**Product**
An eight-wheeled forest harvester for thinning. One operator fells, delimbs and cuts stems to length.

**Who needs it and why**
- Thinning contractors, often one owner and one machine, working between standing trees on soft ground.
- Large harvesters need wide strip roads and leave ruts.
- Owners repair their machines with hand tools and a welder.

**Volume and price**
- 40 machines a year.
- Sale price up to €390,000, so about €260,000 to make.

**Getting about**
- At most 2.4 m wide, and 11 t with full tanks but without tracks.
- 450 mm clear under the frame.
- Outer turning radius up to 6.5 m, crane aside.
- 15 km/h on forest roads.
- Drive and work facing up or down slopes of 15°.

**Work**
- Reach trees 6.5 m from the crane's turning axis, ahead and to both sides.
- Handle a 250 kg stem at 4.5 m, also to the side.
- Take stems from 50 to 450 mm in diameter.
- Feed them at 3.5 m/s.

**Must fit**
- The contractors' forestry wheels: tyre 600/40-22.5, 1,050 mm in diameter and 600 mm wide, with 8 holes on a 275 mm circle and a 221 mm pilot.
- 60 mm free above every tyre for chains or tracks.
- 24 V electrics.
- 250 bar for crane and head, to suit the owners' hoses and gauges.

**Safety**
- Roll-over protection to ISO 8082.
- Windows against thrown saw chain to ISO 21876.
- A second way out of the cab.
- A stop button within reach of either hand.

**Upkeep**
- Daily checks and greasing with hand tools.
- Structural repairs by ordinary welding.

---

**What the trees and the strip road ask**

The hard case is a tree beside the machine. I allow 626 kg for the head. At 7.6 m it makes 626 × 9.81 × 7.6 = 47 kN m about the slew axis, and the booms add about 25 by estimate, so 72 kN m. A 250 kg stem at the same reach adds 19. A machine of 9.8 t weighs 96 kN, so width, mass and reach have to be settled together.

Straight up a 15° slope the weight pulls back with 25 kN. Soft ground may take another 19 kN, a fifth of the load on the wheels.

**Two frames instead of steered wheels**

Four wheels on each side in two rocking pairs (bogies) spread the load. On a rigid frame the bogies would have to steer. At the full 2.4 m width and 30° of lock, their inner tyre corners come within about 0.1 m of the centreline, which leaves no room for a frame.

So the machine bends in the middle by 45° each way. The hinge lies 2.1 m behind the front axle and 1.7 m ahead of the rear one. The axle middles then run on radii of 4.50 and 4.67 m, so the rear wheels nearly follow the front ones. The outermost tyre corner runs at 5.9 m.

Behind the hinge a slewing ring lets the frames roll 15° against each other. Two cylinders lock it when the machine stands to work.

**One motor for eight wheels**

Eight hydraulic wheel motors would need eight sets of high-pressure hoses across the moving bogies, and the price aim rules them out. One travel motor drives a gearbox (2.5:1), two axles (4:1), and a chain and a hub reducer (5:1) at each wheel: 50:1 in all.

- Pull: 800 N m × 50 / 0.525 m = 76 kN, against the 44 kN above.
- Speed: 4,500 rpm at the motor gives 17.8 km/h.
- Chain: a wheel that carries 2.5 t with full grip loads its 20B chain with 28 kN. The standard asks such a chain to hold 95.

Each bogie swings 20° either way. A raised tyre's top then stands at 1,267 mm, which sets the rear deck's underside at 1,340.

**A crane that keeps the head level**

The crane stands 700 mm ahead of the front axle, with the engine on the rear frame as counterweight. Behind the cab it would lose more than two metres of forward reach.

With a free cylinder at the knee, the operator would have to blend two movements to draw a stem in level. Instead a drag link and knee links unfold the outer boom about twice as fast as the main boom leans. One cylinder does the reaching and another the lifting.

The booms are hollow sections of 250 × 150, 220 × 120 and 180 × 80, all with 6 mm walls. A 750 mm telescope brings the reach to 7.6 m.

| Axis | Needs | Has |
|---|---|---|
| Lift, full reach | under 72 kN m | 176 kN × 0.47 m = 83 |
| Slew, on a 15° side slope | 72 × sin 15° = 19 kN m | 22 |
| Crane tilt | 72 kN m | 2 × 147 kN × 0.36 m = 106 |

The crane's base tilts 20° forward and 15° back, so that the slew axis stays upright on slopes.

**Where the machine would tip**

At full reach to the side, the empty head moves the centre of mass 72 / 96 = 0.75 m out. The wheel line lies at 0.865 m. With the stem it would be 0.92 m, beyond that line, and the machine could tip.

The controller therefore stops sideways reach at 66 kN m, a fifth short of tipping with the frames in line. That is about 6.6 m empty, where the head makes 41 kN m and the booms at most 25, and about 5.5 m with 250 kg; on a slope it is less. Weighing the head and booms must confirm it.

Long hubs win the last half metre. With the wheels 75 mm further in on each side, the limit would be 66 × 0.79 / 0.865 = 60 kN m, or about 6 m empty. The long hubs also raise the bending on the bogie rings by 15 %, to 28 kN m. The rings' worst bolts then take 75 kN, against 105 of preload (class 10.9), and the bogie's back wall 140 MPa. It yields at 345, but the fatigue of its welds has still to be worked out. The makers of rings and hubs have yet to confirm their parts for this load, and 2.33 m passes less easily between trees.

**A head that pulls the stem to its bed**

Two spiked rollers feed the stem, two moving knives and a fixed one strip it, and a swinging chain saw cuts it. Rollers of 325 mm at 1,300 N m each pull 2 × 1,300 / 0.1625 = 16 kN, and run at 4.1 m/s on 193 l/min. The knives close on 45 mm.

The saw handles 520 mm. The far side of such a stem lies 692 mm from the saw's pivot, and the chain's tip reaches 697.

The head's 240 l/min at 250 bar is 100 kW. A 130 kW diesel leaves some for the crane.

**Plate, tube and turned pins**

Forty machines a year and the price aim decide against castings: patterns for bogie cases, pedestal and head would serve few parts. The structure is S355 plate, laser-cut (one 30 mm table by plasma), folded and welded, and an owner can weld it again. Bearing seats are milled after welding, because welding warps them.

- Booms and beams are sawn from hollow section.
- The cab's hoops are bent from 60 × 60 × 6 tube.
- Pins are 42CrMo4, turned, hardened and ground. The main crane pins are held by keeper plates, so that the bushes wear instead of the lugs.
- Knives and spikes are 450 HB wear steel.
- Hood skins are sheet steel.

**The operator's cell**

Two hoops and cross tubes carry the skins and 16 mm laminated panes. An M20 bolt runs through each of the four rubber mounts, so the cab stays on if the rubber tears. The right window sits in a pull-strip rubber and is the second way out. Stop buttons sit on both armrests and the dash.

**Bought parts, hoses and wires**

Engine, pumps, axles, hubs, slewing rings, cylinders, valves, rotator, saw unit and seat are bought.

The head's 90 mm hose bundle rises through the middle of the slewing ring and hangs in loops at knee, telescope and tip. Steel pipes serve telescope and rotator along the main boom. Four of the five identical CAN modules switch the valves near them, which saves long looms; the fifth serves the cab. The stop buttons cut the valve supply.

**Putting it together and keeping it going**

Axles and bogies go into each frame first. Power pack, tanks and hood go onto the rear frame, and then the frames are joined. Cab, tilt base, crane, head and wheels follow.

Gull-wing hatches open the engine bay, and bolted guards open the belly. The grease nipples in the crane pins sit in wells, where branches can't shear them.

**Check against the brief**

- Width 2.4 m: met, 2.33 m, and tracks fit without turning the wheels round.
- Mass 11 t: not shown. The estimate is 9.8 t, or about 10.2 if full tanks come on top, which leaves under a tenth; the makers' weights have to be added up with full tanks and hoses.
- Clearance 450 mm: met, 520 under the frames. The bogie cases hang lower beside the wheels.
- Turning radius 6.5 m: met, 5.9 m.
- 15 km/h: met, 17.8.
- 15° slope: met for pull (76 kN against 44) and crane tilt; grip is to be tested. The brakes' hold, and tipping forward at full reach downhill, are still to be calculated. Tilted back further than 15° and drawn in, the drag link would meet the cab, so the tilt cylinders reach the end of their stroke there, at 561 mm between pins. The gap left is narrow, so it has to be worked out for the mounts' full give, then tested with the cab rocking on them.
- Reach 6.5 m: met ahead, 7.6 m; not shown to the side, where about 6.6 m by estimate leaves only 0.1. The weights of head and booms and the load on rings and hubs must be confirmed, and the tipping limit found with the frames bent; if it falls short, head or booms must be lighter.
- 250 kg at 4.5 m: met by estimate, 5.5 m to the side; to be tested.
- Stems 50 to 450 mm: met, 45 to 520.
- Feed 3.5 m/s: met, 4.1.
- Wheels: met. The long hubs leave 90 mm between a tyre and the lid of its bogie; without their extra 75 it would be 15, and a tyre could rub.
- 60 mm above tyres: met at the cab's arch (66) and the deck (73); **missed at the crane's foot**. With the crane slewed to the side, the loop of the head's hoses hangs low enough there to touch a fully raised front tyre. A sprung arm on the pedestal must carry it over the tyre above 1,267 + 60 = 1,327 mm at any tilt of the crane, also with the boom lowered, and give way for full lift. Its length, its spring and the slack of the hoses have still to be worked out.
- 24 V and 250 bar: met; the separate travel circuit runs at 400 bar.
- Second exit and stop buttons: met. The right window opens about 1 m each way, and a stop button sits about 0.1 m ahead of each joystick.
- ISO 8082 and ISO 21876: to be tested.
- Upkeep with hand tools and a welder: to be tested.
- Price: not costed; bought parts and working hours must be priced against the €260,000. Welded plate, one travel motor and repeated modules serve it.

The tipping limit also rests on sensors and software; the steel would let the crane go further. The controller stops outward movement and slewing to the side as soon as one of its sensors fails, which is to be tested with a sensor unplugged.

The sprung arm for the head's hoses isn't in the model yet. It holds up the release, and so do the makers' word on rings and hubs and the sums still open above.

design.py (build123d, millimetres) builds the pieces and their assembly, and ends with product, the parts list, where each made piece names the folder of its shop programs. Its other words: bodies: what moves as one, the first standing still; joins: how the copies of a body hold; joints: a tree, each at 0 in the pose drawn; stops: copies that meet at the end of a range; loops: pins that close a linkage; couples: gears, screws, belts and cables; rolls: how it runs on the floor; cables: drawn only; order: each copy with the way it comes from, and how far; show: about six seconds of the product at work; along: threaded on before the wire is fixed; carries: the load of its use; yearly: how many are made in a year; spec: the ratings, loads, sizes and flows of such a product; drives: what moves each axis; tools: tool points with their payload. Part 1 of 7:

FILE: design.py
"""Eight-wheeled thinning harvester: articulated frame, four chain bogies, parallel crane and felling head."""

import math
from collections import defaultdict, namedtuple
from copy import deepcopy
from functools import cache

from build123d import *


# ---------------------------------------------------------------- Materials and finishes

S355, SHEET, SHAFT_STEEL, WEAR_STEEL = "structural steel S355", "steel DC01", "alloy steel 42CrMo4", "wear steel 450 HB"
BLACK, SILVER, GREY, RED, WHITE = "#17181c paint", "#b4bcc0 paint", "#9a9ca6 paint", "#c42a24 paint", "#dcdee2 paint"
SLATE, IRON, ZINC, GROUND, RUBBER = "#2b343a paint", "#3d4146 paint", "zinc steel", "ground steel", "black rubber"

# ---------------------------------------------------------------- Standard sizes

X, Y, Z = Vector(1, 0, 0), Vector(0, 1, 0), Vector(0, 0, 1)
CLEAR = {3: 3.2, 4: 4.5, 6: 6.6, 8: 9, 10: 11, 12: 13.5, 16: 17.5, 20: 22}  # clearance holes, ISO 273
PITCH = {3: 0.5, 4: 0.7, 6: 1, 8: 1.25, 10: 1.5, 12: 1.75, 16: 2, 20: 2.5, 22: 1.5}
HEXAGON = {6: (10, 4, 5.2), 8: (13, 5.3, 6.8), 10: (16, 6.4, 8.4), 12: (18, 7.5, 10.8), 16: (24, 10, 14.8), 20: (30, 12.5, 18)}  # across flats, head, nut
Clip = namedtuple("Clip", "thick groove slot wide")
CLIP = {12: Clip(1, 11.5, 1.1, 2.1), 20: Clip(1.2, 19, 1.3, 2.6), 30: Clip(1.5, 28.6, 1.6, 3.5), 40: Clip(1.75, 37.5, 1.85, 4.4),
        50: Clip(2, 47, 2.15, 5.1), 92: Clip(3, 88.5, 3.15, 8.4)}  # circlips, DIN 471
BUSH = {20: (23, 15), 30: (34, 30), 40: (44, 40), 50: (55, 40), 60: (65, 40), 70: (75, 40)}  # wrapped bushes, ISO 3547: outside, length
PIN_PLAY, PIN_FLOAT, PIN_END = 0.1, 0.5, 7.5  # on the diameter; from lug to circlip; from lug to the pin's end
PIN_KEEPER, KEEPER_WIDE, KEEPER_PITCH = 6, 25, 50  # keeper plates, DIN 15058
SLOT_DEEP, SLOT_WIDE, SLOT_CORNER, LOCKED_END = 7, PIN_KEEPER + 0.5, 0.5, 12  # a locked pin's slot, and from lug to that end
NIPPLE_D, NIPPLE_PITCH, NIPPLE_TAP, WELL_D, WELL_DEEP = 10, 1, 8, 20, 14
GREASE_WAY, GREASE_OUTLET, GREASE_PAST, DRILL_POINT = NIPPLE_D - NIPPLE_PITCH, 4, 5, 140
RECESS, LEAD_IN, SHIM = 2, 1.5, 3  # depth of a bearing's seat; chamfer of a pilot bore; shims, picked from 0 to 6 to fill the welded frame as measured
FIXTURE_HOLE = 6.6
SPLINE_CORNER = 0.6  # keeps the hubs from cracking in the quench
SPLINE_PLAY = 0.08  # on each flank of a shaft, and at each end of what sits on it
SIDE_PLAY = 1  # each side of an eye in its fork
GASKET_LEFT = 0.8  # of a flat gasket's thickness, under its lid
WELD_GAP = 0.4  # a boss or tube in its laser-cut hole
TRAVEL = 400  # how far off a piece starts on its way in

Pin = namedtuple("Pin", "d grip outlets", defaults=[(0,)])  # outlets: where a locked pin lets its grease out; those below 0 are fed from its plain end
Ram = namedtuple("Ram", "bore rod closed stroke pin foot head foot_pin", defaults=[0])  # foot, head: width of that eye, or (width, gap) of a fork; foot_pin, if it differs
Eye = namedtuple("Eye", "x y r")
Seat = namedtuple("Seat", "at inside outside")
Spline = namedtuple("Spline", "teeth root tip wide")
SPLINE, SLEW_SPLINE = Spline(8, 46, 50, 9), Spline(10, 82, 92, 12)  # straight-sided, ISO 14

# ---------------------------------------------------------------- Places


def polar(radius, angle, centre=(0, 0)):
    return centre[0] + radius * math.cos(math.radians(angle)), centre[1] + radius * math.sin(math.radians(angle))


def circle_of(diameter, count, start=0, centre=(0, 0)):
    return [polar(diameter / 2, start + 360 * k / count, centre) for k in range(count)]


def grid(xs, ys):
    return [(x, y) for x in xs for y in ys]


def both(value):
    return -value, value


def point(frame, *at):
    return (frame * Pos(*at)).position


def towards(at, z, x=None):
    """A place at a point, with its Z along z."""
    return Location(Plane(origin=at, x_dir=x, z_dir=z))


def side(x):
    """A plate that stands lengthwise; it is drawn in (y, z)."""
    return towards((x, 0, 0), X, Y)


def across(y):
    """A plate that stands crosswise; it is drawn in (x, z)."""
    return towards((0, y, 0), -Y, X)


def level(z):
    return Pos(0, 0, z)


def at_z(z, places):
    return [(x, y, z) for x, y in places]


def at_y(y, places):
    return [(x, y, z) for x, z in places]


def at_x(x, places):
    return [(x, y, z) for y, z in places]


def shifted(at, places):
    return [(at[0] + x, at[1] + y) for x, y in places]


def in_plane(frame, at):
    return tuple(point(frame, *at))[:2]


def link_between(a, b):
    """In a plane: origin at a, X toward b."""
    return Pos(*a) * Rot(0, 0, math.degrees(math.atan2(b[1] - a[1], b[0] - a[0])))


# ---------------------------------------------------------------- Features that many pieces share


def eye(centre, r):
    return Eye(*centre, r)


def outline(*nodes):
    """A face through corners (x, y), rounded corners (x, y, r) and eyes, round which the edge wraps."""
    pairs = list(zip(nodes, nodes[1:] + nodes[:1]))
    sense = -1 if sum(a[0] * b[1] - a[1] * b[0] for a, b in pairs) < -1e-6 else 1
    runs = []
    for a, b in pairs:
        ra, rb = (sense * n.r if isinstance(n, Eye) else 0 for n in (a, b))
        angle = math.atan2(b[1] - a[1], b[0] - a[0]) + math.asin((ra - rb) / math.dist(a[:2], b[:2]))
        way = Vector(math.cos(angle), math.sin(angle))
        runs.append([Vector(*a[:2]) + way.cross(Z) * ra, Vector(*b[:2]) + way.cross(Z) * rb, way])
    edges = []
    for node, before, after in zip(nodes, runs[-1:] + runs, runs):
        if len(node) == 3 and not isinstance(node, Eye):
            back = node[2] * math.tan(math.radians(before[2].get_angle(after[2])) / 2)
            before[1], after[0] = before[1] - before[2] * back, after[0] + after[2] * back
    for run, after in zip(runs, runs[1:] + runs):
        if (run[1] - run[0]).length > 1e-4:
            edges.append(Edge.make_line(run[0], run[1]))
        if (after[0] - run[1]).length > 1e-4:
            edges.append(Edge.make_tangent_arc(run[1], run[2], after[0]))
    return Face(Wire(edges))


def mirrored(*half):
    """The nodes of an outline that is the same on both sides of x = 0."""
    return (*half, *(Eye(-n.x, n.y, n.r) if isinstance(n, Eye) else (-n[0], *n[1:]) for n in half[::-1] if n[0]))


def oblong(x0, x1, y0, y1, r=0):
    return tuple((x, y, r) if r else (x, y) for x, y in ((x0, y0), (x1, y0), (x1, y1), (x0, y1)))


def plate(thick, nodes, *holes, windows=()):
    """Flat plate about z = 0. nodes: its outline, or the diameter of a disc; holes: (diameter, place, place, ...)."""
    with BuildPart() as part:
        with BuildSketch(Plane.XY.offset(-thick / 2)):
            if isinstance(nodes, (int, float)):
                Circle(nodes / 2)
            else:
                add(outline(*nodes))
            if windows:
                add([outline(*window) for window in windows], mode=Mode.SUBTRACT)
            for d, *places in holes:
                with Locations(*places):
                    Circle(d / 2, mode=Mode.SUBTRACT)
        extrude(amount=thick)
    return part.part


def machined(blank, face, seat=None, bore=None):
    """What is milled into a plate's upper (1) or lower (-1) face after welding: a slewing bearing's seat, one wall of which pilots it, and the lead-in of its bores of this diameter."""
    with BuildPart() as part:
        add(blank)
        z = face * blank.bounding_box().max.Z
        if seat:
            with BuildSketch(Plane.XY.offset(z)):
                with Locations(seat.at):
                    Circle(seat.outside / 2)
                    Circle(seat.inside / 2, mode=Mode.SUBTRACT)
            extrude(amount=RECESS, dir=-face * Z, mode=Mode.SUBTRACT)
        if bore:
            chamfer([edge for edge in part.edges().filter_by(GeomType.CIRCLE) if edge.is_closed and math.isclose(2 * edge.radius, bore) and edge.arc_center.Z * face > 0], LEAD_IN)
    return part.part


def beside(path, left):
    """The corners of a path that runs so far to the left of this one."""
    ways = [(Vector(*b[:2]) - Vector(*a[:2])).normalized() for a, b in zip(path, path[1:])]
    shifts = [Z.cross(before + after) * (left / (1 + before.dot(after))) for before, after in zip(ways[:1] + ways, ways + ways[-1:])]
    return [(node[0] + shift.X, node[1] + shift.Y) for node, shift in zip(path, shifts)]


def grown(nodes, by):
    """A clockwise outline with rounded corners, so much larger all round."""
    return tuple((*at, node[2] + by) for at, node in zip(beside(nodes[-1:] + nodes + nodes[:1], by)[1:], nodes))


def strip(thick, path, radius):
    """The section of a folded plate along its middle line; a corner may name its own inside radius."""
    faces = {hand: beside(path, hand * thick / 2) for hand in (1, -1)}
    for k, (a, b, c) in enumerate(zip(path, path[1:], path[2:]), 1):
        turn, inside = (b[0] - a[0]) * (c[1] - b[1]) - (b[1] - a[1]) * (c[0] - b[0]), b[2] if len(b) == 3 else radius
        for hand, nodes in faces.items():
            nodes[k] += (inside if turn * hand > 0 else inside + thick,)
    return outline(*faces[-1], *faces[1][::-1])


def folded(thick, path, width, *holes, windows=(), radius=None):
    """Folded plate, its bends along Z, about z = 0. holes: (diameter, normal, place, ...); windows: (place, outline)."""
    with BuildPart() as part:
        with BuildSketch(Plane.XY.offset(-width / 2)):
            add(strip(thick, path, radius or (2.5 if thick >= 6 else 2 if thick >= 3 else 1.5) * thick))
        extrude(amount=width)
        for d, normal, *places in holes:
            with Locations(*[towards(at, normal) for at in places]):
                Cylinder(d / 2, thick + 1, mode=Mode.SUBTRACT)
        if windows:
            extrude([at * outline(*nodes) for at, nodes in windows], amount=thick, both=True, mode=Mode.SUBTRACT)
    return part.part


def box_tube(wide, high, wall, length, *holes):
    """Hollow section along X from 0, high along Y and wide along Z. holes: (diameter, normal, place, ...), each through one wall."""
    with BuildPart() as part:
        with BuildSketch(Plane.YZ):
            RectangleRounded(high, wide, 2 * wall)
            RectangleRounded(high - 2 * wall, wide - 2 * wall, wall, mode=Mode.SUBTRACT)
        extrude(amount=length)
        for d, normal, *places in holes:
            with Locations(*[towards(at, normal) for at in places]):
                Cylinder(d / 2, 2 * wall + 2, mode=Mode.SUBTRACT)
    return part.part


def round_tube(d, wall, length):
    with BuildPart() as part:
        Cylinder(d / 2, length)
        if wall:
            Hole(d / 2 - wall)
    return part.part


def turned(*profile):
    """Revolved about Z from (radius, z)."""
    with BuildPart() as part:
        with BuildSketch(Plane.XZ):
            add(outline(*profile))
        revolve(axis=Axis.Z)
    return part.part


def boss(bore, d, length):
    """A sleeve about z = 0, chamfered outside, with a lead-in at each end of its bore."""
    with BuildPart() as part:
        Cylinder(d / 2, length)
        Hole(bore / 2)
        chamfer(part.edges().filter_by(GeomType.CIRCLE), 1)
    return part.part


def pin(size):
    """A ground pin about z = 0, with a circlip groove at each end."""
    clip = CLIP[size.d]
    with BuildPart() as part:
        Cylinder((size.d - PIN_PLAY) / 2, size.grip + 2 * PIN_END)
        chamfer(part.edges().filter_by(GeomType.CIRCLE), 1)
        with BuildSketch(Plane.XZ):
            with Locations(*[(size.d / 2, z) for z in both(size.grip / 2 + PIN_FLOAT + clip.slot / 2)]):
                Rectangle(size.d - clip.groove, clip.slot)
        revolve(axis=Axis.Z, mode=Mode.SUBTRACT)
    return part.part


def grease_ways(size):
    """Each end of a locked pin that has a nipple: its place, Z outward, and the depth of its drilling."""
    ends = ((size.grip / 2 + LOCKED_END, Z, [z for z in size.outlets if z >= 0]), (-size.grip / 2, -Z, [z for z in size.outlets if z < 0]))
    return [(towards((0, 0, end), way, X), max(abs(end - z) for z in fed) + GREASE_PAST) for end, way, fed in ends if fed]


def grease_holes(size):
    """The wells, the nipples' threads, the drillings along the pin and the outlets across it."""
    well, thread, way, tapped_to = WELL_D / 2, NIPPLE_D / 2, GREASE_WAY / 2, WELL_DEEP + NIPPLE_TAP
    mouth = (0, 0), (well + 0.5, 0), (well, -0.5), (well, -WELL_DEEP, SLOT_CORNER), (thread, -WELL_DEEP), (thread, -tapped_to), (way, -tapped_to)
    return [*[at * turned(*mouth, (way, -deep), (0, -deep - way / math.tan(math.radians(DRILL_POINT / 2)))) for at, deep in grease_ways(size)],
            *[along_y(GREASE_OUTLET, 0, size.d, z) for z in size.outlets]]


def locked_pin(size):
    """A ground pin about z = 0, drilled for grease. A keeper plate in the slot on its +X side stops it turning in its lugs, so that only the bushes wear."""
    with BuildPart() as part:
        with Locations((0, 0, LOCKED_END / 2)):
            Cylinder((size.d - PIN_PLAY) / 2, size.grip + LOCKED_END)
        chamfer(part.edges().filter_by(GeomType.CIRCLE), 1)
        with BuildSketch(Plane.XZ):
            with Locations((size.d / 2, (size.grip + PIN_KEEPER) / 2)):
                RectangleRounded(2 * SLOT_DEEP, SLOT_WIDE, SLOT_CORNER)
        extrude(amount=size.d / 2, both=True, mode=Mode.SUBTRACT)
    return unit(part.part, less=grease_holes(size))


def clocked(at, angle):
    """The place of a locked pin in a plate, with X toward its keeper."""
    return Pos(*at) * Rot(0, 0, angle)


def keeper_middle(size):
    return size.d / 2 - SLOT_DEEP + PIN_PLAY + KEEPER_WIDE / 2


def keeper_bolts(size, *spots):
    return [in_plane(at, (keeper_middle(size), y)) for at in spots or [Location()] for y in both(KEEPER_PITCH / 2)]


def keeper_collar(size, d, length):
    """A boss that is tapped for a keeper."""
    return unit(boss(size.d, d, length), threads=tapped(10, length, Z, at_z(-length / 2, keeper_bolts(size))))


def spline(play=0, size=SPLINE):
    """The outline of a spline; play is taken off the shaft."""
    half = size.wide / 2 - play
    root, tip = (math.sqrt((d / 2 - play)**2 - half**2) for d in (size.root, size.tip))
    tooth = ((root, -half), (tip, -half, SPLINE_CORNER), (tip, half, SPLINE_CORNER), (root, half))
    return [(*tuple(Vector(x, y).rotate(Axis.Z, 360 * k / size.teeth))[:2], *r) for k in range(size.teeth) for x, y, *r in tooth]


def splined_end(z0, z1, groove=None, size=SPLINE):
    """A length of spline shaft along Z, with a circlip groove that starts at groove."""
    with BuildPart() as part:
        extrude(Plane.XY.offset(z0) * outline(*spline(SPLINE_PLAY, size)), amount=z1 - z0, dir=Z)
        if groove is not None:
            with BuildSketch(Plane.XY.offset(groove)):
                Circle(size.tip)
                Circle(CLIP[size.tip].groove / 2, mode=Mode.SUBTRACT)
            extrude(amount=CLIP[size.tip].slot, mode=Mode.SUBTRACT)
    return part.part


def gear_outline(module, teeth, backlash):
    """Involute spur teeth of 20 degrees, one of them on +X."""
    pitch = module * teeth / 2
    base, root, tip = pitch * math.cos(math.radians(20)), pitch - 1.25 * module, pitch + module
    involute = lambda r: math.tan(math.acos(min(base / r, 1))) - math.acos(min(base / r, 1))
    half = lambda r: math.degrees((math.pi * module / 2 - backlash) / (2 * pitch) + involute(pitch) - involute(r))
    low, edges = max(base, root), []
    flank = [(r, half(r)) for r in (low + (tip - low) * f for f in (0, 0.1, 0.3, 0.6, 1))]
    if base > root:  # the fillet that the hob leaves
        flank[:0] = [(root + (base - root) * f, half(base) + math.degrees(module * wider / root)) for f, wider in ((0, 0.38), (0.08, 0.23), (0.27, 0.12), (0.52, 0.05))]
    for middle in (360 * k / teeth for k in range(teeth)):
        up, down = ([Vector(*polar(r, middle + hand * angle)) for r, angle in flank] for hand in (-1, 1))
        edges += [Edge.make_spline(up), Edge.make_three_point_arc(up[-1], polar(tip, middle), down[-1]), Edge.make_spline(down[::-1]),
                  Edge.make_three_point_arc(down[0], polar(root, middle + 180 / teeth), polar(root, middle + 360 / teeth - flank[0][1]))]
    return Face(Wire(edges))


def bent(section, path, radius):
    """A tube or bar of that section (a sketch), bent in the plane XY."""
    with BuildPart() as part:
        with BuildLine() as line:
            FilletPolyline(*path, radius=radius)
        sweep(Plane(origin=path[0], x_dir=Z, z_dir=Vector(path[1]) - Vector(path[0])) * section, line.wire())
    return part.part


def block(x0, x1, y0, y1, z0, z1, r=0):
    with BuildPart() as part:
        with Locations((x0, y0, z0)):
            Box(x1 - x0, y1 - y0, z1 - z0, align=Align.MIN)
        if r:
            chamfer(part.edges(), r)
    return part.part


def drum(d, a, b):
    """A round body from point a to point b."""
    a, b = Vector(a), Vector(b)
    return Solid.make_cylinder(d / 2, (b - a).length, Plane(origin=a, z_dir=b - a))


def along_z(d, z0, z1, x=0, y=0):
    return drum(d, (x, y, z0), (x, y, z1))


def along_y(d, y0, y1, z, x=0):
    return drum(d, (x, y0, z), (x, y1, z))


def tapped(d, depth, way, places, pitch=None):
    """The blind threads of a bought unit, from these places along way."""
    return [{"male": False, "d": d, "pitch": pitch or PITCH[d], "from": list(Vector(at)), "to": list(Vector(at) + way * depth)} for at in places]


def studs(d, length, way, places, pitch=None):
    return [{**thread, "male": True} for thread in tapped(d, length, way, places, pitch)]


def unit(*bodies, less=(), threads=()):
    """The outside of a bought unit: its bodies, less its hollows and threads."""
    with BuildPart() as part:
        add([*bodies, *(drum(t["d"], t["from"], t["to"]) for t in threads if t["male"])])
        hollows = [*less, *(drum(t["d"], t["from"], t["to"]) for t in threads if not t["male"])]
        if hollows:
            add(hollows, mode=Mode.SUBTRACT)
    return part.part


def hexagon_bolt(d, length):
    flats, high, _ = HEXAGON[d]
    with BuildPart() as part:
        with BuildSketch():
            RegularPolygon(flats / 2, 6, major_radius=False)
        extrude(amount=high)
        Cylinder(d / 2, length, align=(Align.CENTER, Align.CENTER, Align.MAX))
    return part.part


def hexagon_nut(d):
    flats, _, high = HEXAGON[d]
    with BuildPart() as part:
        with BuildSketch():
            RegularPolygon(flats / 2, 6, major_radius=False)
            Circle(d / 2, mode=Mode.SUBTRACT)
        extrude(amount=high)
    return part.part


def lock_nut(d):
    """With its nylon collar."""
    flats, _, high = HEXAGON[d]
    return unit(hexagon_nut(d), along_z(flats - 0.6, high, high + 0.3 * d), less=[along_z(d, 0, 2 * d)])


def circlip(d):
    clip = CLIP[d]
    with BuildPart() as part:
        with BuildSketch():
            Circle(clip.groove / 2 + clip.wide)
            Circle(clip.groove / 2, mode=Mode.SUBTRACT)
            Rectangle(d / 8, d, align=(Align.CENTER, Align.MAX), mode=Mode.SUBTRACT)
        extrude(amount=clip.thick)
    return part.part


def bush(d):
    return round_tube(BUSH[d][0], (BUSH[d][0] - d) / 2, BUSH[d][1])


def grommet(hole, bore, long):
    """It is pushed into its hole from +Z."""
    return turned((bore / 2, -long), (hole / 2 - 1, -long), (hole / 2, 2 - long), (hole / 2, 0), (hole / 2 + 5, 0), (hole / 2 + 5, 3), (bore / 2, 3))


# Hydraulic cylinders are drawn closed: the foot's pin along Z at the origin, the rod toward +X, the ports toward +Y.


def ram_sizes(ram):
    """Tube's outside, pin to shoulder, and the lengths of base and piston."""
    return ram.bore + (15 if ram.bore > 70 else 10), (ram.foot_pin or ram.pin) + 4, 0.3 * ram.bore, 0.6 * ram.bore


def ram_ports(ram):
    """Mouths of the piston-side and the rod-side port, G 1/2."""
    tube, neck, base, piston = ram_sizes(ram)
    return [(x, tube / 2 + 12, 0) for x in (neck + base + 6, neck + base + piston + ram.stroke - 6)]


def ram_end(d, x, way, width):
    width, gap = width if isinstance(width, tuple) else (width, 0)
    with BuildPart() as part:
        with BuildSketch(Plane.XY.offset(-width / 2)):
            add(outline(eye((x, 0), 0.95 * d), *[(x + way * (d + 14), way * y) for y in both(0.7 * d)]))
            with Locations((x, 0)):
                Circle(d / 2, mode=Mode.SUBTRACT)
        extrude(amount=width)
        if gap:
            with Locations((x, 0, 0)):
                Box(2 * d + 8, 3 * d, gap, mode=Mode.SUBTRACT)
    return part.part


def barrel(ram):
    tube, neck, base, piston = ram_sizes(ram)
    room = neck + base + piston + ram.stroke
    mouth = min(room + 0.9 * ram.bore, ram.closed - ram.pin - 16)
    return unit(drum(tube, (neck, 0, 0), (mouth, 0, 0)), ram_end(ram.foot_pin or ram.pin, 0, 1, ram.foot), *[drum(28, (x, 0, 0), (x, y, 0)) for x, y, _ in ram_ports(ram)],
                less=[drum(ram.bore, (neck + base, 0, 0), (room, 0, 0)), drum(ram.rod + 0.1, (room, 0, 0), (mouth, 0, 0)),
                      *[drum(19, (x, y - 10, 0), (x, y, 0)) for x, y, _ in ram_ports(ram)]])


def piston_rod(ram):
    _, neck, base, piston = ram_sizes(ram)
    return unit(drum(ram.bore - 0.1, (neck + base, 0, 0), (neck + base + piston, 0, 0)), drum(ram.rod, (neck + base, 0, 0), (ram.closed - ram.pin - 4, 0, 0)),
                ram_end(ram.pin, ram.closed, -1, ram.head))


# ---------------------------------------------------------------- The list of pieces, and how they go together

pieces, places, bodies = {}, defaultdict(list), defaultdict(list, {"front frame": []})
joins, joints, loops, stops, couples, drives, cables, groups = [], [], [], [], [], [], [], []


def title(make):
    return make.__name__.removeprefix("make_").replace("_", " ").capitalize()


def listed(**entry):
    def note(make):
        pieces[title(make)] = entry if "bought" in entry else {"folder": make.__name__.removeprefix("make_"), **entry}
        return cache(make)
    return note


def made(material, finish, **more):
    return listed(material=material, finish=finish, **more)


def bought(name, finish=None, material="steel", kg=None, **more):
    return listed(bought=name, **({"material": material, "finish": finish} if finish else {}), **({"grams": round(1000 * kg)} if kg else {}), **more)


def cylinder(ram, finish, extra="with end cushions"):
    pins = f"{ram.foot_pin} and {ram.pin}" if ram.foot_pin else ram.pin
    return bought(f"hydraulic cylinder {ram.bore}/{ram.rod} x {ram.stroke}, {ram.closed} closed, bushed eyes with grease nipples for {pins} mm pins, 250 bar, {extra}", finish)


def copies(make):
    return [at * make() for at in places[title(make)]]


class Stage:
    """A sub-assembly that is built aside: where it stands, the body that it belongs to, and its steps."""

    def __init__(self, name, frame, body=None):
        self.name, self.frame, self.body, self.steps = name, frame, body or name, []

    def at(self, *place):
        return [round(value, 4) for value in point(self.frame, *place)]

    def way(self, way):
        return [round(value, 9) for value in point(self.frame, way) - self.frame.position]

    def within(self, place, body=None):
        """The same steps, seen from another place or on another body."""
        view = Stage(self.name, self.frame * place, body or self.body)
        view.steps = self.steps
        return view

    def copy(self, make, at=Location(), body=None, **joined):
        places[title(make)].append(self.frame * at)
        name = f"{title(make)}-{len(places[title(make)])}"
        bodies[body or self.body].append(name)
        for kind, others in joined.items():
            joins.extend([name, other, kind] for other in ([others] if isinstance(others, str) else others))
        return name

    def step(self, names, way):
        """way: the side that they come from, a list of moves from their place outward, or how they are formed in place."""
        if isinstance(way, str):
            self.steps.append({"put": names, "in_place": way})
        elif isinstance(way, list):
            self.steps.append({"put": names, "path": [self.way(move) for move in way]})
        else:
            self.steps.append({"put": names, "from": self.way(way.normalized()), "travel": TRAVEL} if self.steps else {"put": names})
        return names

    def put(self, make, at=Location(), way=Z, body=None, **joined):
        return self.step([self.copy(make, at, body, **joined)], way)[0]

    def put_all(self, make, ats, way=Z, body=None, **joined):
        return self.step([self.copy(make, at, body, **joined) for at in ats], way)

    def fit(self, stage, way=Z):
        groups.append({"group": stage.name, "steps": stage.steps})
        self.step([f"@{stage.name}"], way)

    def bolts(self, make, ats, way, body=None, path=None):
        return self.put_all(make, [towards(at, way) for at in ats], path or way, body)

    def bushes(self, d, holder, at, axis, length, body=None, out=None):
        """One bush pressed into each end of a boss, or one alone into a short boss."""
        reach = (length - BUSH[d][1]) / 2
        for hand in (1, -1) if length >= 2 * BUSH[d][1] else (1,):
            self.put(BUSHES[d], towards(Vector(at) + axis * hand * reach, axis), [axis * hand * (BUSH[d][1] + 2), *out] if out else axis * hand, body, press=holder)

    def pin(self, make, size, at, axis, body=None, out=None):
        """A pin from the side of axis, then its two circlips. out: the way in sideways, where there is little room along it."""
        out = [out] if isinstance(out, Vector) else out
        name = self.put(make, towards(at, axis), [axis * (size.grip + PIN_END + 1.5), *out] if out else axis, body)
        for way in (axis, -axis):
            self.put(CIRCLIPS[size.d], towards(Vector(at) + way * (size.grip / 2 + PIN_FLOAT), way), [way * (PIN_END + 0.5), *out] if out else way, body, snap=name)
        return name

    def locked_pin(self, make, size, at, body=None, out=None):
        """A pin with its nipples along Z of that place, then its keeper."""
        axis, greased = point(at, Z) - at.position, Stage(f"{title(make).lower()} {len(places[title(make)]) + 1}", self.frame * at, body or self.body)
        greased.put(make)
        for end, _ in grease_ways(size):
            greased.within(end).put(make_grease_nipple, level(-WELL_DEEP))
        self.fit(greased, [axis * (size.grip + 9), out] if out else axis)
        self.keeper(size, at, body, out)

    def keeper(self, size, at, body=None, out=None, bolt=None):
        """A keeper plate, which slides into the pin's slot, and its two bolts."""
        axis, aside = (point(at, way) - at.position for way in (Z, X))
        away = [axis * 40, out] if out else [axis * TRAVEL]
        self.put(make_pin_keeper, at * Pos(keeper_middle(size), 0, (size.grip + PIN_KEEPER) / 2), [aside * (SLOT_DEEP + 1), *away], body)
        self.put_all(bolt or make_bolt_m10x20, [at * Pos(*spot, size.grip / 2 + PIN_KEEPER) for spot in keeper_bolts(size)], away if out else axis, body)

    def joint(self, name, on, moves, at, axis, span=None, kind="hinge", **more):
        joints.append({"name": name, "type": kind, "on": on, "moves": moves, "at": self.at(at), "axis": self.way(axis), **({"range": list(span)} if span else {}), **more})

    def loop(self, between, at, axis):
        loops.append({"between": between, "at": self.at(at), "axis": self.way(axis)})

    def lugs(self, make, pin_at, axis, away, gap, thick, on):
        """Two lugs round an eye of that width; they point away from what they are welded on."""
        return self.put_all(make, [towards(Vector(pin_at) + axis * s, axis, away) for s in both(gap / 2 + SIDE_PLAY + thick / 2)], away, weld=on)

    def ram(self, name, size, makes, foot, head, axis, way):
        """A cylinder between two pins; foot and head are (body, point). way may be 1 or -1: sideways, from its ports' side or the other."""
        (on, a), (to, b) = foot, head
        along, out = (Vector(b) - Vector(a)).normalized(), (Vector(b) - Vector(a)).length - size.closed
        at = towards(a, axis, along)
        pair = self.step([self.copy(makes[0], at, f"{name} barrel"), self.copy(makes[1], at * Pos(out, 0, 0), f"{name} rod")],
                         axis.cross(along) * way if isinstance(way, int) else way)
        self.joint(f"{name} foot", on, f"{name} barrel", a, axis)
        self.joint(f"{name} stroke", f"{name} barrel", f"{name} rod", b, along, (-out, size.stroke - out), "slide")
        stops.extend({"joint": f"{name} stroke", "at": end, "between": pair} for end in (-out, size.stroke - out))
        self.loop([f"{name} rod", to], b, axis)
        rams[name] = (size, self.frame * at)
        return pair


rams = {}


def pair(stage, make, inside, thick, at=Location(), **joined):
    """A plate on each side of the middle plane, each put on from its own side."""
    return [stage.put(make, at * Pos(0, 0, hand * (inside + thick / 2)), Z * hand, **joined) for hand in (1, -1)]


def couple(follows, driver, between, **how):
    couples.append({"follows": follows, "drive": driver, "between": list(between), **how})


def drive(joint, by, rated, peak, speed, **more):
    # A cylinder's torque changes with its lever, and its "brake" is the load-holding valve; of two cylinders that share a joint, one is named
    drives.append({"joint": joint, "by": list(by), "rated": rated, "peak": peak, "speed": speed, "brake": True, **more})


# ---------------------------------------------------------------- Standard parts
# Bolts are class 10.9 and go in with thread locker, which also seals those that reach into oil


@bought("ISO4017 M6x12")
def make_bolt_m6x12():
    return hexagon_bolt(6, 12)


@bought("ISO4017 M6x16")
def make_bolt_m6x16():
    return hexagon_bolt(6, 16)


@bought("ISO4017 M8x16")
def make_bolt_m8x16():
    return hexagon_bolt(8, 16)


@bought("ISO4017 M8x20")
def make_bolt_m8x20():
    return hexagon_bolt(8, 20)


@bought("ISO4017 M8x50")
def make_bolt_m8x50():
    return hexagon_bolt(8, 50)


@bought("ISO4017 M10x16")
def make_bolt_m10x16():
    return hexagon_bolt(10, 16)


@bought("ISO4017 M10x20")
def make_bolt_m10x20():
    return hexagon_bolt(10, 20)


@bought("ISO4017 M10x25")
def make_bolt_m10x25():
    return hexagon_bolt(10, 25)


@bought("ISO4017 M12x40")
def make_bolt_m12x40():
    return hexagon_bolt(12, 40)


@bought("ISO4017 M16x35")
def make_bolt_m16x35():
    return hexagon_bolt(16, 35)


@bought("ISO4017 M16x40")
def make_bolt_m16x40():
    return hexagon_bolt(16, 40)


@bought("ISO4017 M16x55")
def make_bolt_m16x55():
    return hexagon_bolt(16, 55)


@bought("ISO4017 M16x65")
def make_bolt_m16x65():
    return hexagon_bolt(16, 65)


@bought("ISO4017 M16x90")
def make_bolt_m16x90():
    return hexagon_bolt(16, 90)


@bought("ISO4017 M20x140")
def make_bolt_m20x140():
    return hexagon_bolt(20, 140)


@bought("ISO7040 M6")
def make_nut_m6():
    return lock_nut(6)


@bought("retaining ring for a 12 shaft, 1 thick, groove 11.5 x 1.1", "blackened spring steel", "spring steel")
def make_circlip_12():
    return circlip(12)


@bought("retaining ring for a 20 shaft, 1.2 thick, groove 19 x 1.3", "blackened spring steel", "spring steel")
def make_circlip_20():
    return circlip(20)


@bought("retaining ring for a 30 shaft, 1.5 thick, groove 28.6 x 1.6", "blackened spring steel", "spring steel")
def make_circlip_30():
    return circlip(30)


@bought("retaining ring for a 40 shaft, 1.75 thick, groove 37.5 x 1.85", "blackened spring steel", "spring steel")
def make_circlip_40():
    return circlip(40)


@bought("retaining ring for a 50 shaft, 2 thick, groove 47 x 2.15", "blackened spring steel", "spring steel")
def make_circlip_50():
    return circlip(50)


@bought("retaining ring for a 92 shaft, 3 thick, groove 88.5 x 3.15", "blackened spring steel", "spring steel")
def make_circlip_92():
    return circlip(92)


@made(S355, ZINC)
def make_pin_keeper():
    return plate(PIN_KEEPER, oblong(*both(KEEPER_WIDE / 2), *both(KEEPER_PITCH / 2 + 15), 4), (CLEAR[10], *grid([0], both(KEEPER_PITCH / 2))))


NIPPLE_THREAD = studs(NIPPLE_D, 5.5, -Z, [(0, 0, 0)], NIPPLE_PITCH)


@bought("straight cone-head nipple for a grease gun, M10 x 1, DIN 71412 A", ZINC, threads=NIPPLE_THREAD)
def make_grease_nipple():
    return unit(extrude(outline(*circle_of(12.7, 6)), amount=3, dir=Z), turned((0, 3), (4, 3), (2.4, 6.5), (3.25, 7.5), (3.25, 8.5), (2, 10.5), (0, 10.5)), threads=NIPPLE_THREAD)


@bought("wrapped bronze bush 30 x 34 x 30, with graphite-filled pockets, runs dry", "bronze", "phosphor bronze")
def make_bush_30():
    return bush(30)


@bought("wrapped bronze bush 40 x 44 x 40, with grease pockets", "bronze", "phosphor bronze")
def make_bush_40():
    return bush(40)


@bought("wrapped bronze bush 50 x 55 x 40, with grease pockets", "bronze", "phosphor bronze")
def make_bush_50():
    return bush(50)


@bought("wrapped bronze bush 60 x 65 x 40, with grease pockets", "bronze", "phosphor bronze")
def make_bush_60():
    return bush(60)


@bought("wrapped bronze bush 70 x 75 x 40, with grease pockets", "bronze", "phosphor bronze")
def make_bush_70():
    return bush(70)


CIRCLIPS = {12: make_circlip_12, 20: make_circlip_20, 30: make_circlip_30, 40: make_circlip_40}
BUSHES = {30: make_bush_30, 40: make_bush_40, 50: make_bush_50, 60: make_bush_60, 70: make_bush_70}

# ---------------------------------------------------------------- Wheels and bogies
# A bogie is drawn about its pivot: Y up, Z outward from the machine's middle.

WHEEL_R, TYRE_WIDE, TRACK, RIM_SEAT, RIM_WIDE, LUGS = 525, 600, 1730, 571.5, 508, 17
CHAIN_PITCH, CHAIN_ROLLER, CHAIN_RUN, TEETH, TOOTH_WIDE = 31.75, 19.05, 20, 18, 18  # chain 20B-1, ISO 606
SPROCKET_R = CHAIN_PITCH / 2 / math.sin(math.pi / TEETH)
BOGIE_ARM, BOGIE_SLOPE, BOGIE_SWING, BOGIE_EAR = CHAIN_RUN * CHAIN_PITCH, 20, 20, 285
ARM_ANGLES = (-BOGIE_SLOPE, 180 + BOGIE_SLOPE)
HUBS = [polar(BOGIE_ARM, angle) for angle in ARM_ANGLES]
AXLE_Z = WHEEL_R - HUBS[0][1]
FRAME_HALF, FRAME_WALL = 270, 15
FRAME_INSIDE = FRAME_HALF - FRAME_WALL
SEAT_PAD, PAD_SEAT, PAD_SCREWS, OUTER_RING = 8, Seat((0, 0), 296, 400.1), circle_of(170, 4), 36
RING_FOOT = FRAME_HALF + SEAT_PAD - RECESS
RING_FACE, RING_BALLS = RING_FOOT + 50, RING_FOOT + 20
CASE_BACK, BACK_WALL, CASE_ROOM, FRONT_WALL, RIM_WALL = RING_FACE - RECESS, 25, 102, 20, 10  # 28 kN m from the wheels bends the back wall with 140 MPa
CASE_SEAT, CHAIN_PORT = Seat((0, 0), 189.9, 400), 180  # a hand lays the chain on each hub's sprocket through a port behind it
CASE_MIDDLE = CASE_BACK + BACK_WALL + CASE_ROOM / 2
CASE_FACE = CASE_MIDDLE + CASE_ROOM / 2 + FRONT_WALL
RIM_PATH = ((0, 205), *[tuple(point(Rot(0, 0, -BOGIE_SLOPE), BOGIE_ARM + 154, y))[:2] for y in (154, -154)], (0, -205))
RIM_HALF = ((2, RIM_PATH[0][1]), *RIM_PATH[1:3], (1.55, RIM_PATH[3][1]))  # the two halves meet in a V for their weld
SPROCKET_LONG, SPROCKET_HUB, SPROCKET_NECK, SPROCKET_Z = 33, 100, 0.8, CASE_MIDDLE + 4  # each shaft has room for two, back to back
ROW, SPLINE_END, SPLINE_LONG = SPROCKET_LONG - TOOTH_WIDE / 2, SPROCKET_Z - SPROCKET_LONG - SPLINE_PLAY, 2 * (SPROCKET_LONG + SPLINE_PLAY)
FRAME_RING_BOLTS, CASE_RING_BOLTS, LID_BOLTS = circle_of(360, 16, 11.25), circle_of(250, 16, 11.25), circle_of(330, 10)  # with prying, a bump of 1.5 g pulls the rings' worst bolts with 75 and 67 kN, against 105 of preload
HUB_BOLTS, WHEEL_STUDS, HUB_PILOT, WHEEL_PILOT, WHEEL_FACE, WHEEL_DISC = circle_of(260, 8, 22.5), circle_of(275, 8), 215, 221, 875, 14  # the long hubs leave 90 between tyre and lid, which is room for tracks
LID, LID_GASKET = 6, 1
O_RING, O_RING_GROOVE, O_RING_Z = 5, 207, CASE_FACE - 8  # squeezed to 4 in the hub's bore
TENSIONER = link_between(*RIM_HALF[:2]) * towards((390, RIM_WALL / 2, ROW), Y, X)  # on the rim over the middle of a chain
TENSIONER_D, TENSIONER_BOLTS = 48, grid(both(40), [0])
SUMP_PLUGS = [in_plane(Rot(0, 0, -BOGIE_SLOPE), at) for at in ((BOGIE_ARM + 60, -128), (BOGIE_ARM - 95, -113))]  # each end of a case is an oil sump, with a drain and a filling and level plug
DRAINS = [(hand * x, y) for x, y in SUMP_PLUGS for hand in (1, -1)]
HUB_RATIO, AXLE_RATIO, GEARBOX_RATIO = 5, 4, 2.5
BOGIE_RAM = Ram(63, 35, 587, 206, 30, 40, CASE_ROOM - 2 * SIDE_PLAY)
BOGIE_STOP, BOGIE_STOP_LONG, BOGIE_STOP_R = 60, 45, 300  # a block on the case meets one on the frame each way, a degree before the cylinder's end
SMALL_LUG_PIN, BOGIE_EAR_PIN = Pin(30, 72), Pin(30, BACK_WALL + CASE_ROOM + FRONT_WALL)

WHEEL = "forestry wheel: tyre 600/40-22.5 on rim 20.00 x 22.5, 8 holes on 275, pilot 221"


@bought(WHEEL, "#26262b rubber", "rubber NR", 92)
def make_tyre():
    seat, bead, half = RIM_SEAT / 2, RIM_WIDE / 2, TYRE_WIDE / 2
    across_tread = lambda *nodes: [(r, z, *more) for z, r, *more in mirrored(*nodes)]
    with BuildPart() as lug:
        with BuildSketch(Plane.XZ):
            add(outline(*across_tread((half - 20, 400), (half - 1, 415), (half - 1, WHEEL_R, 95))))
        revolve(axis=Axis.Z)
        with BuildSketch(Plane.YZ.offset(-600)):
            add(outline((-118, -22), (-60, -30), (30, 95), (112, half + 5), (42, half + 5), (-30, 115)))
        extrude(amount=300, mode=Mode.INTERSECT)
    with BuildPart() as tyre:
        with BuildSketch(Plane.XZ):
            add(outline(*across_tread((bead, seat), (bead, seat + 18), (half - 4, 360, 90), (half - 4, 488, 90))))
        revolve(axis=Axis.Z)
        hands = (lug.part, mirror(lug.part, Plane.XY, mode=Mode.PRIVATE))
        add([deepcopy(hands[k % 2]).rotate(Axis.Z, 180 * k / LUGS) for k in range(2 * LUGS)])
        with BuildSketch(Plane.XZ):
            add(outline(*across_tread((bead - 28, seat - 1), (half - 28, 365), (half - 28, 464, 70))))
        revolve(axis=Axis.Z, mode=Mode.SUBTRACT)
    return tyre.part


@bought(WHEEL, BLACK, kg=58)
def make_rim():
    seat, bead, disc = RIM_SEAT / 2, RIM_WIDE / 2, WHEEL_FACE - TRACK / 2
    band = mirrored((bead - 90, seat - 22), (bead - 50, seat), (bead, seat), (bead, seat + 16), (bead + 14, seat + 16), (bead + 14, seat - 8), (bead - 46, seat - 8), (bead - 86, seat - 30))
    return unit(turned(*[(r, z) for z, r in band]), drum(2 * seat - 50, (0, 0, disc), (0, 0, disc + WHEEL_DISC)),
                less=[drum(d, (x, y, disc), (x, y, disc + WHEEL_DISC)) for d, x, y in [(WHEEL_PILOT, 0, 0), *[(CLEAR[20], *at) for at in WHEEL_STUDS]]])


HUB = f"planetary hub reducer {HUB_RATIO}:1 on taper rollers, cassette seal, 8 studs M20 x 1.5 on 275, long spindle with the wheel's face 404 from its seat"
HUB_STUDS = studs(20, 42, Z, at_z(WHEEL_FACE, WHEEL_STUDS), 1.5)  # hub-piloted wheel fixing, ISO 4107
WHEEL_NUT_THREAD = tapped(20, 25, Z, [(0, 0, 0)], 1.5)


@bought("wheel nut M20 x 1.5 with captive 45 washer, DIN 74361-3", ZINC, threads=WHEEL_NUT_THREAD)
def make_wheel_nut():
    return unit(turned((0, 0), (22.5, 0), (22.5, 4), (18, 7), (0, 7)), level(7) * hexagon_nut(20), threads=WHEEL_NUT_THREAD)


@bought(f"O-ring 205 x {O_RING}, NBR 70", RUBBER, "rubber NBR")
def make_hub_o_ring():
    with BuildPart() as ring:
        Torus((O_RING_GROOVE + O_RING) / 2, O_RING / 2)
    return ring.part


@bought(HUB, BLACK, "ductile iron", 29)
def make_hub_spindle():
    pilot, floor, (low, high) = HUB_PILOT / 2 - 0.05, O_RING_GROOVE / 2, (O_RING_Z + z for z in both(3.3))
    groove = (pilot, low), (floor, low), (floor, high), (pilot, high)
    return unit(turned((30.1, CASE_FACE - 16), (pilot, CASE_FACE - 16), *groove, (pilot, CASE_FACE), (150, CASE_FACE), (150, CASE_FACE + 20), (95, CASE_FACE + 20),
                       (80, 540), (80, 715), (60, 715), (60, 895), (30.1, 895)), less=[drum(CLEAR[16], (x, y, CASE_FACE), (x, y, CASE_FACE + 20)) for x, y in HUB_BOLTS])


@bought(HUB, BLACK, "ductile iron", 32, threads=HUB_STUDS)
def make_wheel_hub():
    return unit(turned((60.1, 715.5), (105, 715.5), (105, WHEEL_FACE - 20), (163, WHEEL_FACE - 20), (163, WHEEL_FACE), (110.3, WHEEL_FACE), (110.3, 990), (95, 1005), (0, 1005), (0, 960),
                       (45, 960), (45, 895.5), (60.1, 895.5)), less=[drum(40, (x, y, WHEEL_FACE - 20), (x, y, WHEEL_FACE)) for x, y in HUB_BOLTS], threads=HUB_STUDS)


@bought(HUB, GROUND, kg=10)
def make_hub_input_shaft():
    return unit(splined_end(SPLINE_END - 8, SPLINE_END + SPLINE_LONG, SPLINE_END - CLIP[50].slot), drum(60, (0, 0, SPLINE_END + SPLINE_LONG), (0, 0, 896)), drum(88, (0, 0, 896), (0, 0, 959)))


def sprocket_outline():
    seat = 0.505 * CHAIN_ROLLER + 0.1
    flank = [polar(seat, 180 - 65, (SPROCKET_R, 0)), polar(SPROCKET_R + 7, 8.3)]
    edges = []
    for k in range(TEETH):
        a, b, c, d, middle, e = (Vector(*p).rotate(Axis.Z, 10 + 360 * k / TEETH) for p in (
            (flank[1][0], -flank[1][1]), (flank[0][0], -flank[0][1]), flank[0], flank[1], (SPROCKET_R - seat, 0), polar(SPROCKET_R + 7, 360 / TEETH - 8.3)))
        edges += [Edge.make_line(a, b), Edge.make_three_point_arc(b, middle, c), Edge.make_line(c, d), Edge.make_line(d, e)]
    return Face(Wire(edges))


@made("steel C45", "steel")
def make_sprocket():
    with BuildPart() as part:
        Cylinder(SPROCKET_HUB / 2, SPROCKET_LONG, align=(Align.CENTER, Align.CENTER, Align.MIN))
        extrude(Plane.XY.offset(SPROCKET_LONG - TOOTH_WIDE) * sprocket_outline(), amount=TOOTH_WIDE, dir=Z)
        hub = part.edges().filter_by(GeomType.CIRCLE).filter_by(lambda edge: math.isclose(edge.radius, SPROCKET_HUB / 2))
        fillet(hub.sort_by(Axis.Z)[-1], SPROCKET_NECK)
        extrude(outline(*spline()), amount=SPROCKET_LONG, dir=Z, mode=Mode.SUBTRACT)
    return part.part


@made(S355, "steel")
def make_sprocket_spacer():
    return boss(50.1, 70, SPROCKET_LONG)


@bought(f"roller chain 20B-1, simplex, {2 * CHAIN_RUN + TEETH} pitches", "grey steel", kg=6.8)
def make_bogie_chain():
    rollers = [(k * CHAIN_PITCH, y) for k in range(1, CHAIN_RUN) for y in both(SPROCKET_R)]
    rollers += [polar(SPROCKET_R, start + 360 * k / TEETH, (x, 0)) for x, start in ((0, 90), (BOGIE_ARM, -90)) for k in range(TEETH // 2 + 1)]
    with BuildPart() as chain:
        with BuildSketch(Plane.XY.offset(9.8), Plane.XY.offset(-18.8)):  # the link plates as two bands
            with Locations((BOGIE_ARM / 2, 0)):
                SlotCenterToCenter(BOGIE_ARM, 2 * SPROCKET_R + 26)
                SlotCenterToCenter(BOGIE_ARM, 2 * SPROCKET_R - 26, mode=Mode.SUBTRACT)
        extrude(amount=9)
        with Locations(*rollers):
            Cylinder(CHAIN_ROLLER / 2, 19.6)
    return chain.part


def race(inside, outside, z0, z1, split, middle, outer):
    """One ring of a slewing bearing; the rings hold each other at the raceway."""
    gap = 0.2 if outer else 0
    track = [(split + gap, z0), (split + gap, middle - 10 - gap), (split + 10 + 2 * gap, middle), (split + gap, middle + 10 + gap), (split + gap, z1)]
    return turned(*track, *[(outside if outer else inside, z) for z in (z1, z0)])


BOGIE_RING = "slewing bearing 190 x 400 x 50, four-point ball, sealed, for a tilting moment of 28 kN m"
BOGIE_RING_THREADS, FRAME_RING_THREADS = tapped(16, 36, -Z, at_z(RING_FACE, CASE_RING_BOLTS)), tapped(16, OUTER_RING, Z, at_z(RING_FOOT, FRAME_RING_BOLTS))


@bought(BOGIE_RING, BLACK, "bearing steel", threads=FRAME_RING_THREADS)
def make_bogie_ring_outer():
    return unit(race(95, 200, RING_FOOT, RING_FOOT + OUTER_RING, 150, RING_BALLS, True), threads=FRAME_RING_THREADS)


@bought(BOGIE_RING, GROUND, "bearing steel", threads=BOGIE_RING_THREADS)
def make_bogie_ring_inner():
    return unit(race(95, 200, RING_FOOT + 4, RING_FACE, 150, RING_BALLS, False), threads=BOGIE_RING_THREADS)


def case_outline():
    _, upper, lower, _ = beside(RIM_PATH, 14)
    half = ((*lower, 118), (*upper, 118), (70, 196, 60))
    return ((0, -222, 200), *half, eye((0, BOGIE_EAR), 36), *[(-x, y, r) for x, y, r in half[::-1]])

@made(S355, BLACK)
def make_bogie_back_wall():  # the case is welded oil-tight
    blank = plate(BACK_WALL, case_outline(), (170, (0, 0)), (CLEAR[16], *CASE_RING_BOLTS), (16, *DRAINS), (CHAIN_PORT, *HUBS), (BOGIE_EAR_PIN.d, (0, BOGIE_EAR)))
    return machined(blank, -1, CASE_SEAT, CHAIN_PORT)


@bought(f"press-in sealing cap {CHAIN_PORT} x 12, steel with NBR rim", BLACK)
def make_chain_port_cap():
    r = CHAIN_PORT / 2
    return turned((0, 0), (r, 0), (r, 11), (r - 1, 12), (r - 3, 12), (r - 3, 2), (0, 2))


@made(S355, BLACK)
def make_bogie_front_wall():
    blank = plate(FRONT_WALL, case_outline(), (290, (0, 0)), (HUB_PILOT, *HUBS), (10, *LID_BOLTS), (BOGIE_EAR_PIN.d, (0, BOGIE_EAR)),
                  (16, *[(x + u, y + v) for x, y in HUBS for u, v in HUB_BOLTS]))
    return machined(blank, 1, bore=HUB_PILOT)


@made(S355, BLACK)
def make_bogie_rim():
    normal, middle = point(TENSIONER, Z) - TENSIONER.position, TENSIONER * level(-RIM_WALL / 2)
    return folded(RIM_WALL, RIM_HALF, CASE_ROOM, (TENSIONER_D + 1, normal, middle.position), (8, normal, *[point(middle, *at) for at in TENSIONER_BOLTS]), radius=100)


@made(S355, BLACK)
def make_bogie_stop():
    return block(*both(BOGIE_STOP / 2), *both(BOGIE_STOP / 2), 0, BOGIE_STOP_LONG)


@made(S355, BLACK)
def make_bogie_lid():
    return plate(LID, 365, (CLEAR[10], *LID_BOLTS))


@made("rubber NBR", RUBBER)
def make_bogie_lid_gasket():
    return plate(LID_GASKET, 365, (290, (0, 0)), (CLEAR[10], *LID_BOLTS))


@bought("spring chain tensioner for 20B, flanged, with POM shoe and gasket", BLACK, "aluminium 6061-T6")
def make_chain_tensioner():
    r, deep = TENSIONER_D / 2, point(Rot(0, 0, BOGIE_SLOPE) * TENSIONER, 0, 0, 0).Y - SPROCKET_R - 14.2
    return unit(block(-52, 52, -27, 27, 0, 8), turned((0, -deep), (r, -deep, 8), (r, 20, 4), (0, 20)), less=[along_z(CLEAR[8], 0, 8, *at) for at in TENSIONER_BOLTS])


PLUG_THREAD = studs(16, 12, -Z, [(0, 0, 0)])


@bought("magnetic drain plug M16 x 12, with copper washer", ZINC, threads=PLUG_THREAD)
def make_drain_plug():
    return hexagon_bolt(16, 12)


@made(SHAFT_STEEL, GROUND)
def make_bogie_ear_pin():
    return pin(BOGIE_EAR_PIN)


@made(SHAFT_STEEL, GROUND)
def make_small_lug_pin():
    return pin(SMALL_LUG_PIN)


@cylinder(BOGIE_RAM, BLACK)
def make_bogie_lift_barrel():
    return barrel(BOGIE_RAM)


@cylinder(BOGIE_RAM, "chrome")
def make_bogie_lift_rod():
    return piston_rod(BOGIE_RAM)


wheels, wheel_places, frame_stops = [], [], {}


def build_hub(bogie, name, at, flip):
    """A hub reducer with its sprocket and spacer, which change places for the inner chain."""
    s = Stage(f"{name} hub", bogie.frame * Pos(*at), f"{name} input")
    parts = s.step([s.copy(make_hub_spindle, body=bogie.body), s.copy(make_wheel_hub, body=name), s.copy(make_hub_input_shaft)], Z)
    seat = level(SPROCKET_Z) * Rot(180 * flip, 0, 0)
    row = [(make_sprocket, seat), (make_sprocket_spacer, seat * level(-SPROCKET_LONG / 2))]
    wheel = [s.put(make, place, -Z) for make, place in (row[::-1] if flip else row)][flip]
    s.put(make_circlip_50, towards((0, 0, SPLINE_END), -Z), -Z, snap=parts[2])
    s.put(make_hub_o_ring, level(O_RING_Z), "wound")
    bogie.fit(s, Z)
    bogie.bolts(make_bolt_m16x40, [(at[0] + x, at[1] + y, CASE_FACE + 20) for x, y in HUB_BOLTS], Z)
    wheel_places.append((name, s.frame))
    couple(name, f"{name} input", parts[1:], ratio=1 / HUB_RATIO, unit=True)
    return wheel


def hang_bogie(frame, end, hand, axle_y):
    """Ring, case, hubs, sprockets, chains and lift cylinder on one side of a frame."""
    name = f"{end} {'left' if hand > 0 else 'right'} bogie"
    on = frame.within(towards((0, axle_y, AXLE_Z), X * hand, Y * hand), name)
    outward, ahead = Z * hand, -X * hand  # joints turn about the machine's +x on both sides
    on.step([on.copy(make_bogie_ring_outer, body=frame.body), on.copy(make_bogie_ring_inner)], Z)
    for x in sorted({round(x) for x, _ in FRAME_RING_BOLTS}, key=abs):  # their heads lie inside the frame, where a socket reaches them once the belly guard is off
        column = [at for at in FRAME_RING_BOLTS if round(at[0]) == x]
        on.bolts(make_bolt_m16x90, at_z(AXLE_FLANGE_X, column), -Z, frame.body, [-Z * 92, X * (math.copysign(190, x) - x), -Y * 700])
    shaft = on.put(make_half_shaft, body=f"{end} axle")
    s = Stage(name, on.frame)
    back = s.put(make_bogie_back_wall, level(CASE_BACK + BACK_WALL / 2))
    halves, rims = [level(CASE_MIDDLE) * Rot(0, turn, 0) for turn in (0, 180)], []
    for half in halves:
        rims.append(s.put(make_bogie_rim, half, weld=[back, *rims]))
    s.put(make_bogie_front_wall, level(CASE_FACE - FRONT_WALL / 2), weld=rims)
    stop = s.put(make_bogie_stop, Pos(hand * BOGIE_STOP_R, 0, CASE_BACK - BOGIE_STOP_LONG), -Z, weld=back)
    stops.extend({"joint": name, "at": angle, "between": [stop, frame_stops[frame.body, hand, angle]]} for angle in both(BOGIE_SWING))
    s.bolts(make_drain_plug, at_z(CASE_BACK, DRAINS), -Z)
    names = [f"{name.removesuffix(' bogie')} wheel {1 if x * hand < 0 else 2}" for x, _ in HUBS]
    driven = [build_hub(s, wheel, at, k) for k, (wheel, at) in enumerate(zip(names, HUBS))]
    on.fit(s, Z)
    on.bolts(make_bolt_m16x55, at_z(CASE_BACK + BACK_WALL, CASE_RING_BOLTS), Z)
    drivers = [on.put(make_sprocket, level(SPROCKET_Z) * Rot(turn, 0, 0), body=f"{end} axle") for turn in (180, 0)]
    on.put(make_circlip_50, level(SPLINE_END + SPLINE_LONG), body=f"{end} axle", snap=shaft)
    for wheel, at, angle, row, follower, driver in zip(names, HUBS, ARM_ANGLES, (ROW, -ROW), driven, drivers[::-1]):
        couple(f"{wheel} input", f"{end} axle", [follower, driver], belt=on.put(make_bogie_chain, level(SPROCKET_Z + row) * Rot(0, 0, angle), "wound"))
        on.joint(f"{wheel} input", name, f"{wheel} input", (*at, SPROCKET_Z), outward)
        on.joint(wheel, name, wheel, (*at, TRACK / 2), outward)
    on.put_all(make_chain_port_cap, [Pos(*at, CASE_BACK + LEAD_IN) for at in HUBS], [-Z * 28, -Y * 400], press=back)
    for half, out in zip(halves, (-Y, Y)):
        seat = on.within(half * TENSIONER)
        seat.put(make_chain_tensioner, way=[Z * 100, out * 700])
        seat.bolts(make_bolt_m8x16, at_z(8, TENSIONER_BOLTS), Z, path=[Z * 40, out * 700])
    lid = CASE_FACE + GASKET_LEFT * LID_GASKET
    on.put(make_bogie_lid_gasket, level(CASE_FACE + LID_GASKET / 2))
    on.put(make_bogie_lid, level(lid + LID / 2))
    on.bolts(make_bolt_m10x25, at_z(lid + LID, LID_BOLTS), Z)
    on.joint(name, frame.body, name, (0, 0, RING_BALLS), outward, both(BOGIE_SWING))
    foot, head = (hand * (BEAM_Y - SMALL_LUG), BOGIE_EAR, CASE_MIDDLE), (0, BOGIE_EAR, CASE_MIDDLE)
    ram = on.ram(f"{name} lift", BOGIE_RAM, (make_bogie_lift_barrel, make_bogie_lift_rod), (frame.body, foot), (name, head), -outward, [ahead * 850, Z * 400])
    on.pin(make_small_lug_pin, SMALL_LUG_PIN, foot, Z, frame.body, [Y * 72, Z * 600])
    on.pin(make_bogie_ear_pin, BOGIE_EAR_PIN, (0, BOGIE_EAR, (CASE_BACK + CASE_FACE) / 2), Z, out=[ahead * 130, Z * 600])
    drive(name, ram, 14000, 20000, 10)  # in travel its spool stands in float, in crane work it is shut


def mount_wheels(machine):
    for name, hub in wheel_places:
        s = machine.within(hub, name)
        hand = 1 if s.way(Z)[0] > 0 else -1  # the tread's arrows point the same way on both sides
        tyre, _ = s.step([s.copy(make_tyre, level(TRACK / 2) * Rot(0, 90 - 90 * hand, -90)), s.copy(make_rim, level(TRACK / 2))], Z)
        s.bolts(make_wheel_nut, at_z(WHEEL_FACE + WHEEL_DISC, WHEEL_STUDS), Z)
        wheels.append([name, tyre])


# ---------------------------------------------------------------- Frames, centre joint and driveline
# The front frame is drawn from the floor under the front axle, the rear frame from the floor under the steering hinge; +y runs rearward.

STEER_ANGLE, HINGE_Y, REAR_AXLE_Y = -14, 2100, 1700
REAR = Pos(0, HINGE_Y, 0) * Rot(0, 0, STEER_ANGLE)
BELLY_Z, FRAME_TOP, DECK_Z, DRIVE_Z, THICK = 535, 955, 1350, 790, 25  # with a bogie on its stop, 70 is left between tyre and deck for chains or tracks
NOSE_Y, BULKHEAD_Y, BULKHEAD, TAIL_Y, DECK_HALF, DECK_WALL, HOOD_Y = -1210, 1730, 20, 2880, 955, 10, 563
GUARD, GUARD_LONG, GUARD_LAP, FRONT_GUARD_Y, REAR_GUARD_Y = 8, 1700, 50, 470, 1380
GUARD_BOLTS = grid((-200, 0, 200), both(GUARD_LONG / 2 - GUARD_LAP / 2))
OPENING = GUARD_LONG / 2 - GUARD_LAP
BEAM_Y, BEAM, BEAM_HALF, SMALL_LUG, LARGE_LUG = 760, 160, 455, 70, 80
SLEW_Y, TILT_Z, TILT_RAM_X, TILT_RAM_Z, TILT_BEAM_Y, TILT_BOSS, TILT_BOSS_D = -700, 760, 400, 1140, 40, 52, 130
TILT_BEAM_DEEP, TILT_BEAM_HIGH = 150, 100  # its depth lies along the tilt cylinders
Ball = namedtuple("Ball", "d sphere outside inner outer")
TILT_BEARING, TILT_CLIP = Ball(60, 80, 90, 54, 36), Clip(3, 93.5, 3.15, 7.6)  # spherical plain bearing with wide inner ring, ISO 12240-1 W; circlip, DIN 472
CAB_MOUNTS, MOUNT_HIGH, MOUNT_HOLE, REBOUND, REBOUND_WASHER, OUTRIGGER_END, OUTRIGGER_HALF = ((200, 420), (520, 1645)), 60, 50, 20, 8, 590, 90
CAB_SPOTS = [(hand * x, y) for x, y in CAB_MOUNTS for hand in (1, -1)]
DOUBLER, CRANE_BEAM_Y, PUMP_MOUNT, PUMP_BAR_Z = 10, -300, (0, 578), 1050
HINGE_Z, HINGE_BOSS, HINGE_BOSS_D, THRUST_FLANGE, THRUST_PLAY, LOW_TONGUE_Z = (984, 604), 84, 110, 2.5, 0.25, 587.5
YOKE_Y, RING_HIGH = 260, 60
RING_Y = YOKE_Y + THICK - RECESS
REAR_FRONT = RING_Y + RING_HIGH - RECESS
YOKE_SEAT, BULKHEAD_SEAT = Seat((0, DRIVE_Z), 420, 530.1), Seat((0, DRIVE_Z), 290, 424.1)
YOKE_SCREWS = grid(both(230), (DRIVE_Z - 200, DRIVE_Z + 280))
YOKE_PCD = 490
YOKE_BOLTS, REAR_RING_BOLTS = circle_of(YOKE_PCD, 16, 11.25, (0, DRIVE_Z)), circle_of(360, 12, 15, (0, DRIVE_Z))
YOKE_ACCESS = [at for start in both(25) for at in circle_of(YOKE_PCD, 4, start, (0, DRIVE_Z))]  # rolling the frame up to 14 degrees each way brings every outer bolt behind one of these holes in the rear bulkhead
STEER_Z, STEER_FOOT, STEER_HEAD = 1036, (340, BEAM_Y + BEAM + LARGE_LUG), (300, 60)
LOCK_X, LOCK_Z = 370, (760, 1290)
ENGINE_MOUNTS = grid(both(335), (1560, 2200))
GEARBOX_Y, GEARBOX_FEET, GEARBOX_BOLTS, MOTOR_Z = (630, 830), (770, 930), grid((680, 780), (800, 900)), 960
STEER_RAM, LOCK_RAM = Ram(80, 45, 920, 455, 40, 50, 50), Ram(63, 35, 433, 192.5, 30, (72, 22), (72, 22))
HINGE_PIN, LARGE_LUG_PIN, LOCK_PIN = Pin(60, HINGE_BOSS + 2 * (THRUST_FLANGE + THRUST_PLAY + THICK)), Pin(40, 92), SMALL_LUG_PIN
HINGE_LOCK = clocked((0, 0), 90)
VALVE_BOLTS, CRANE_VALVE, FRONT_MODULE = grid(both(165), both(40)), (0, -50), (0, 620)
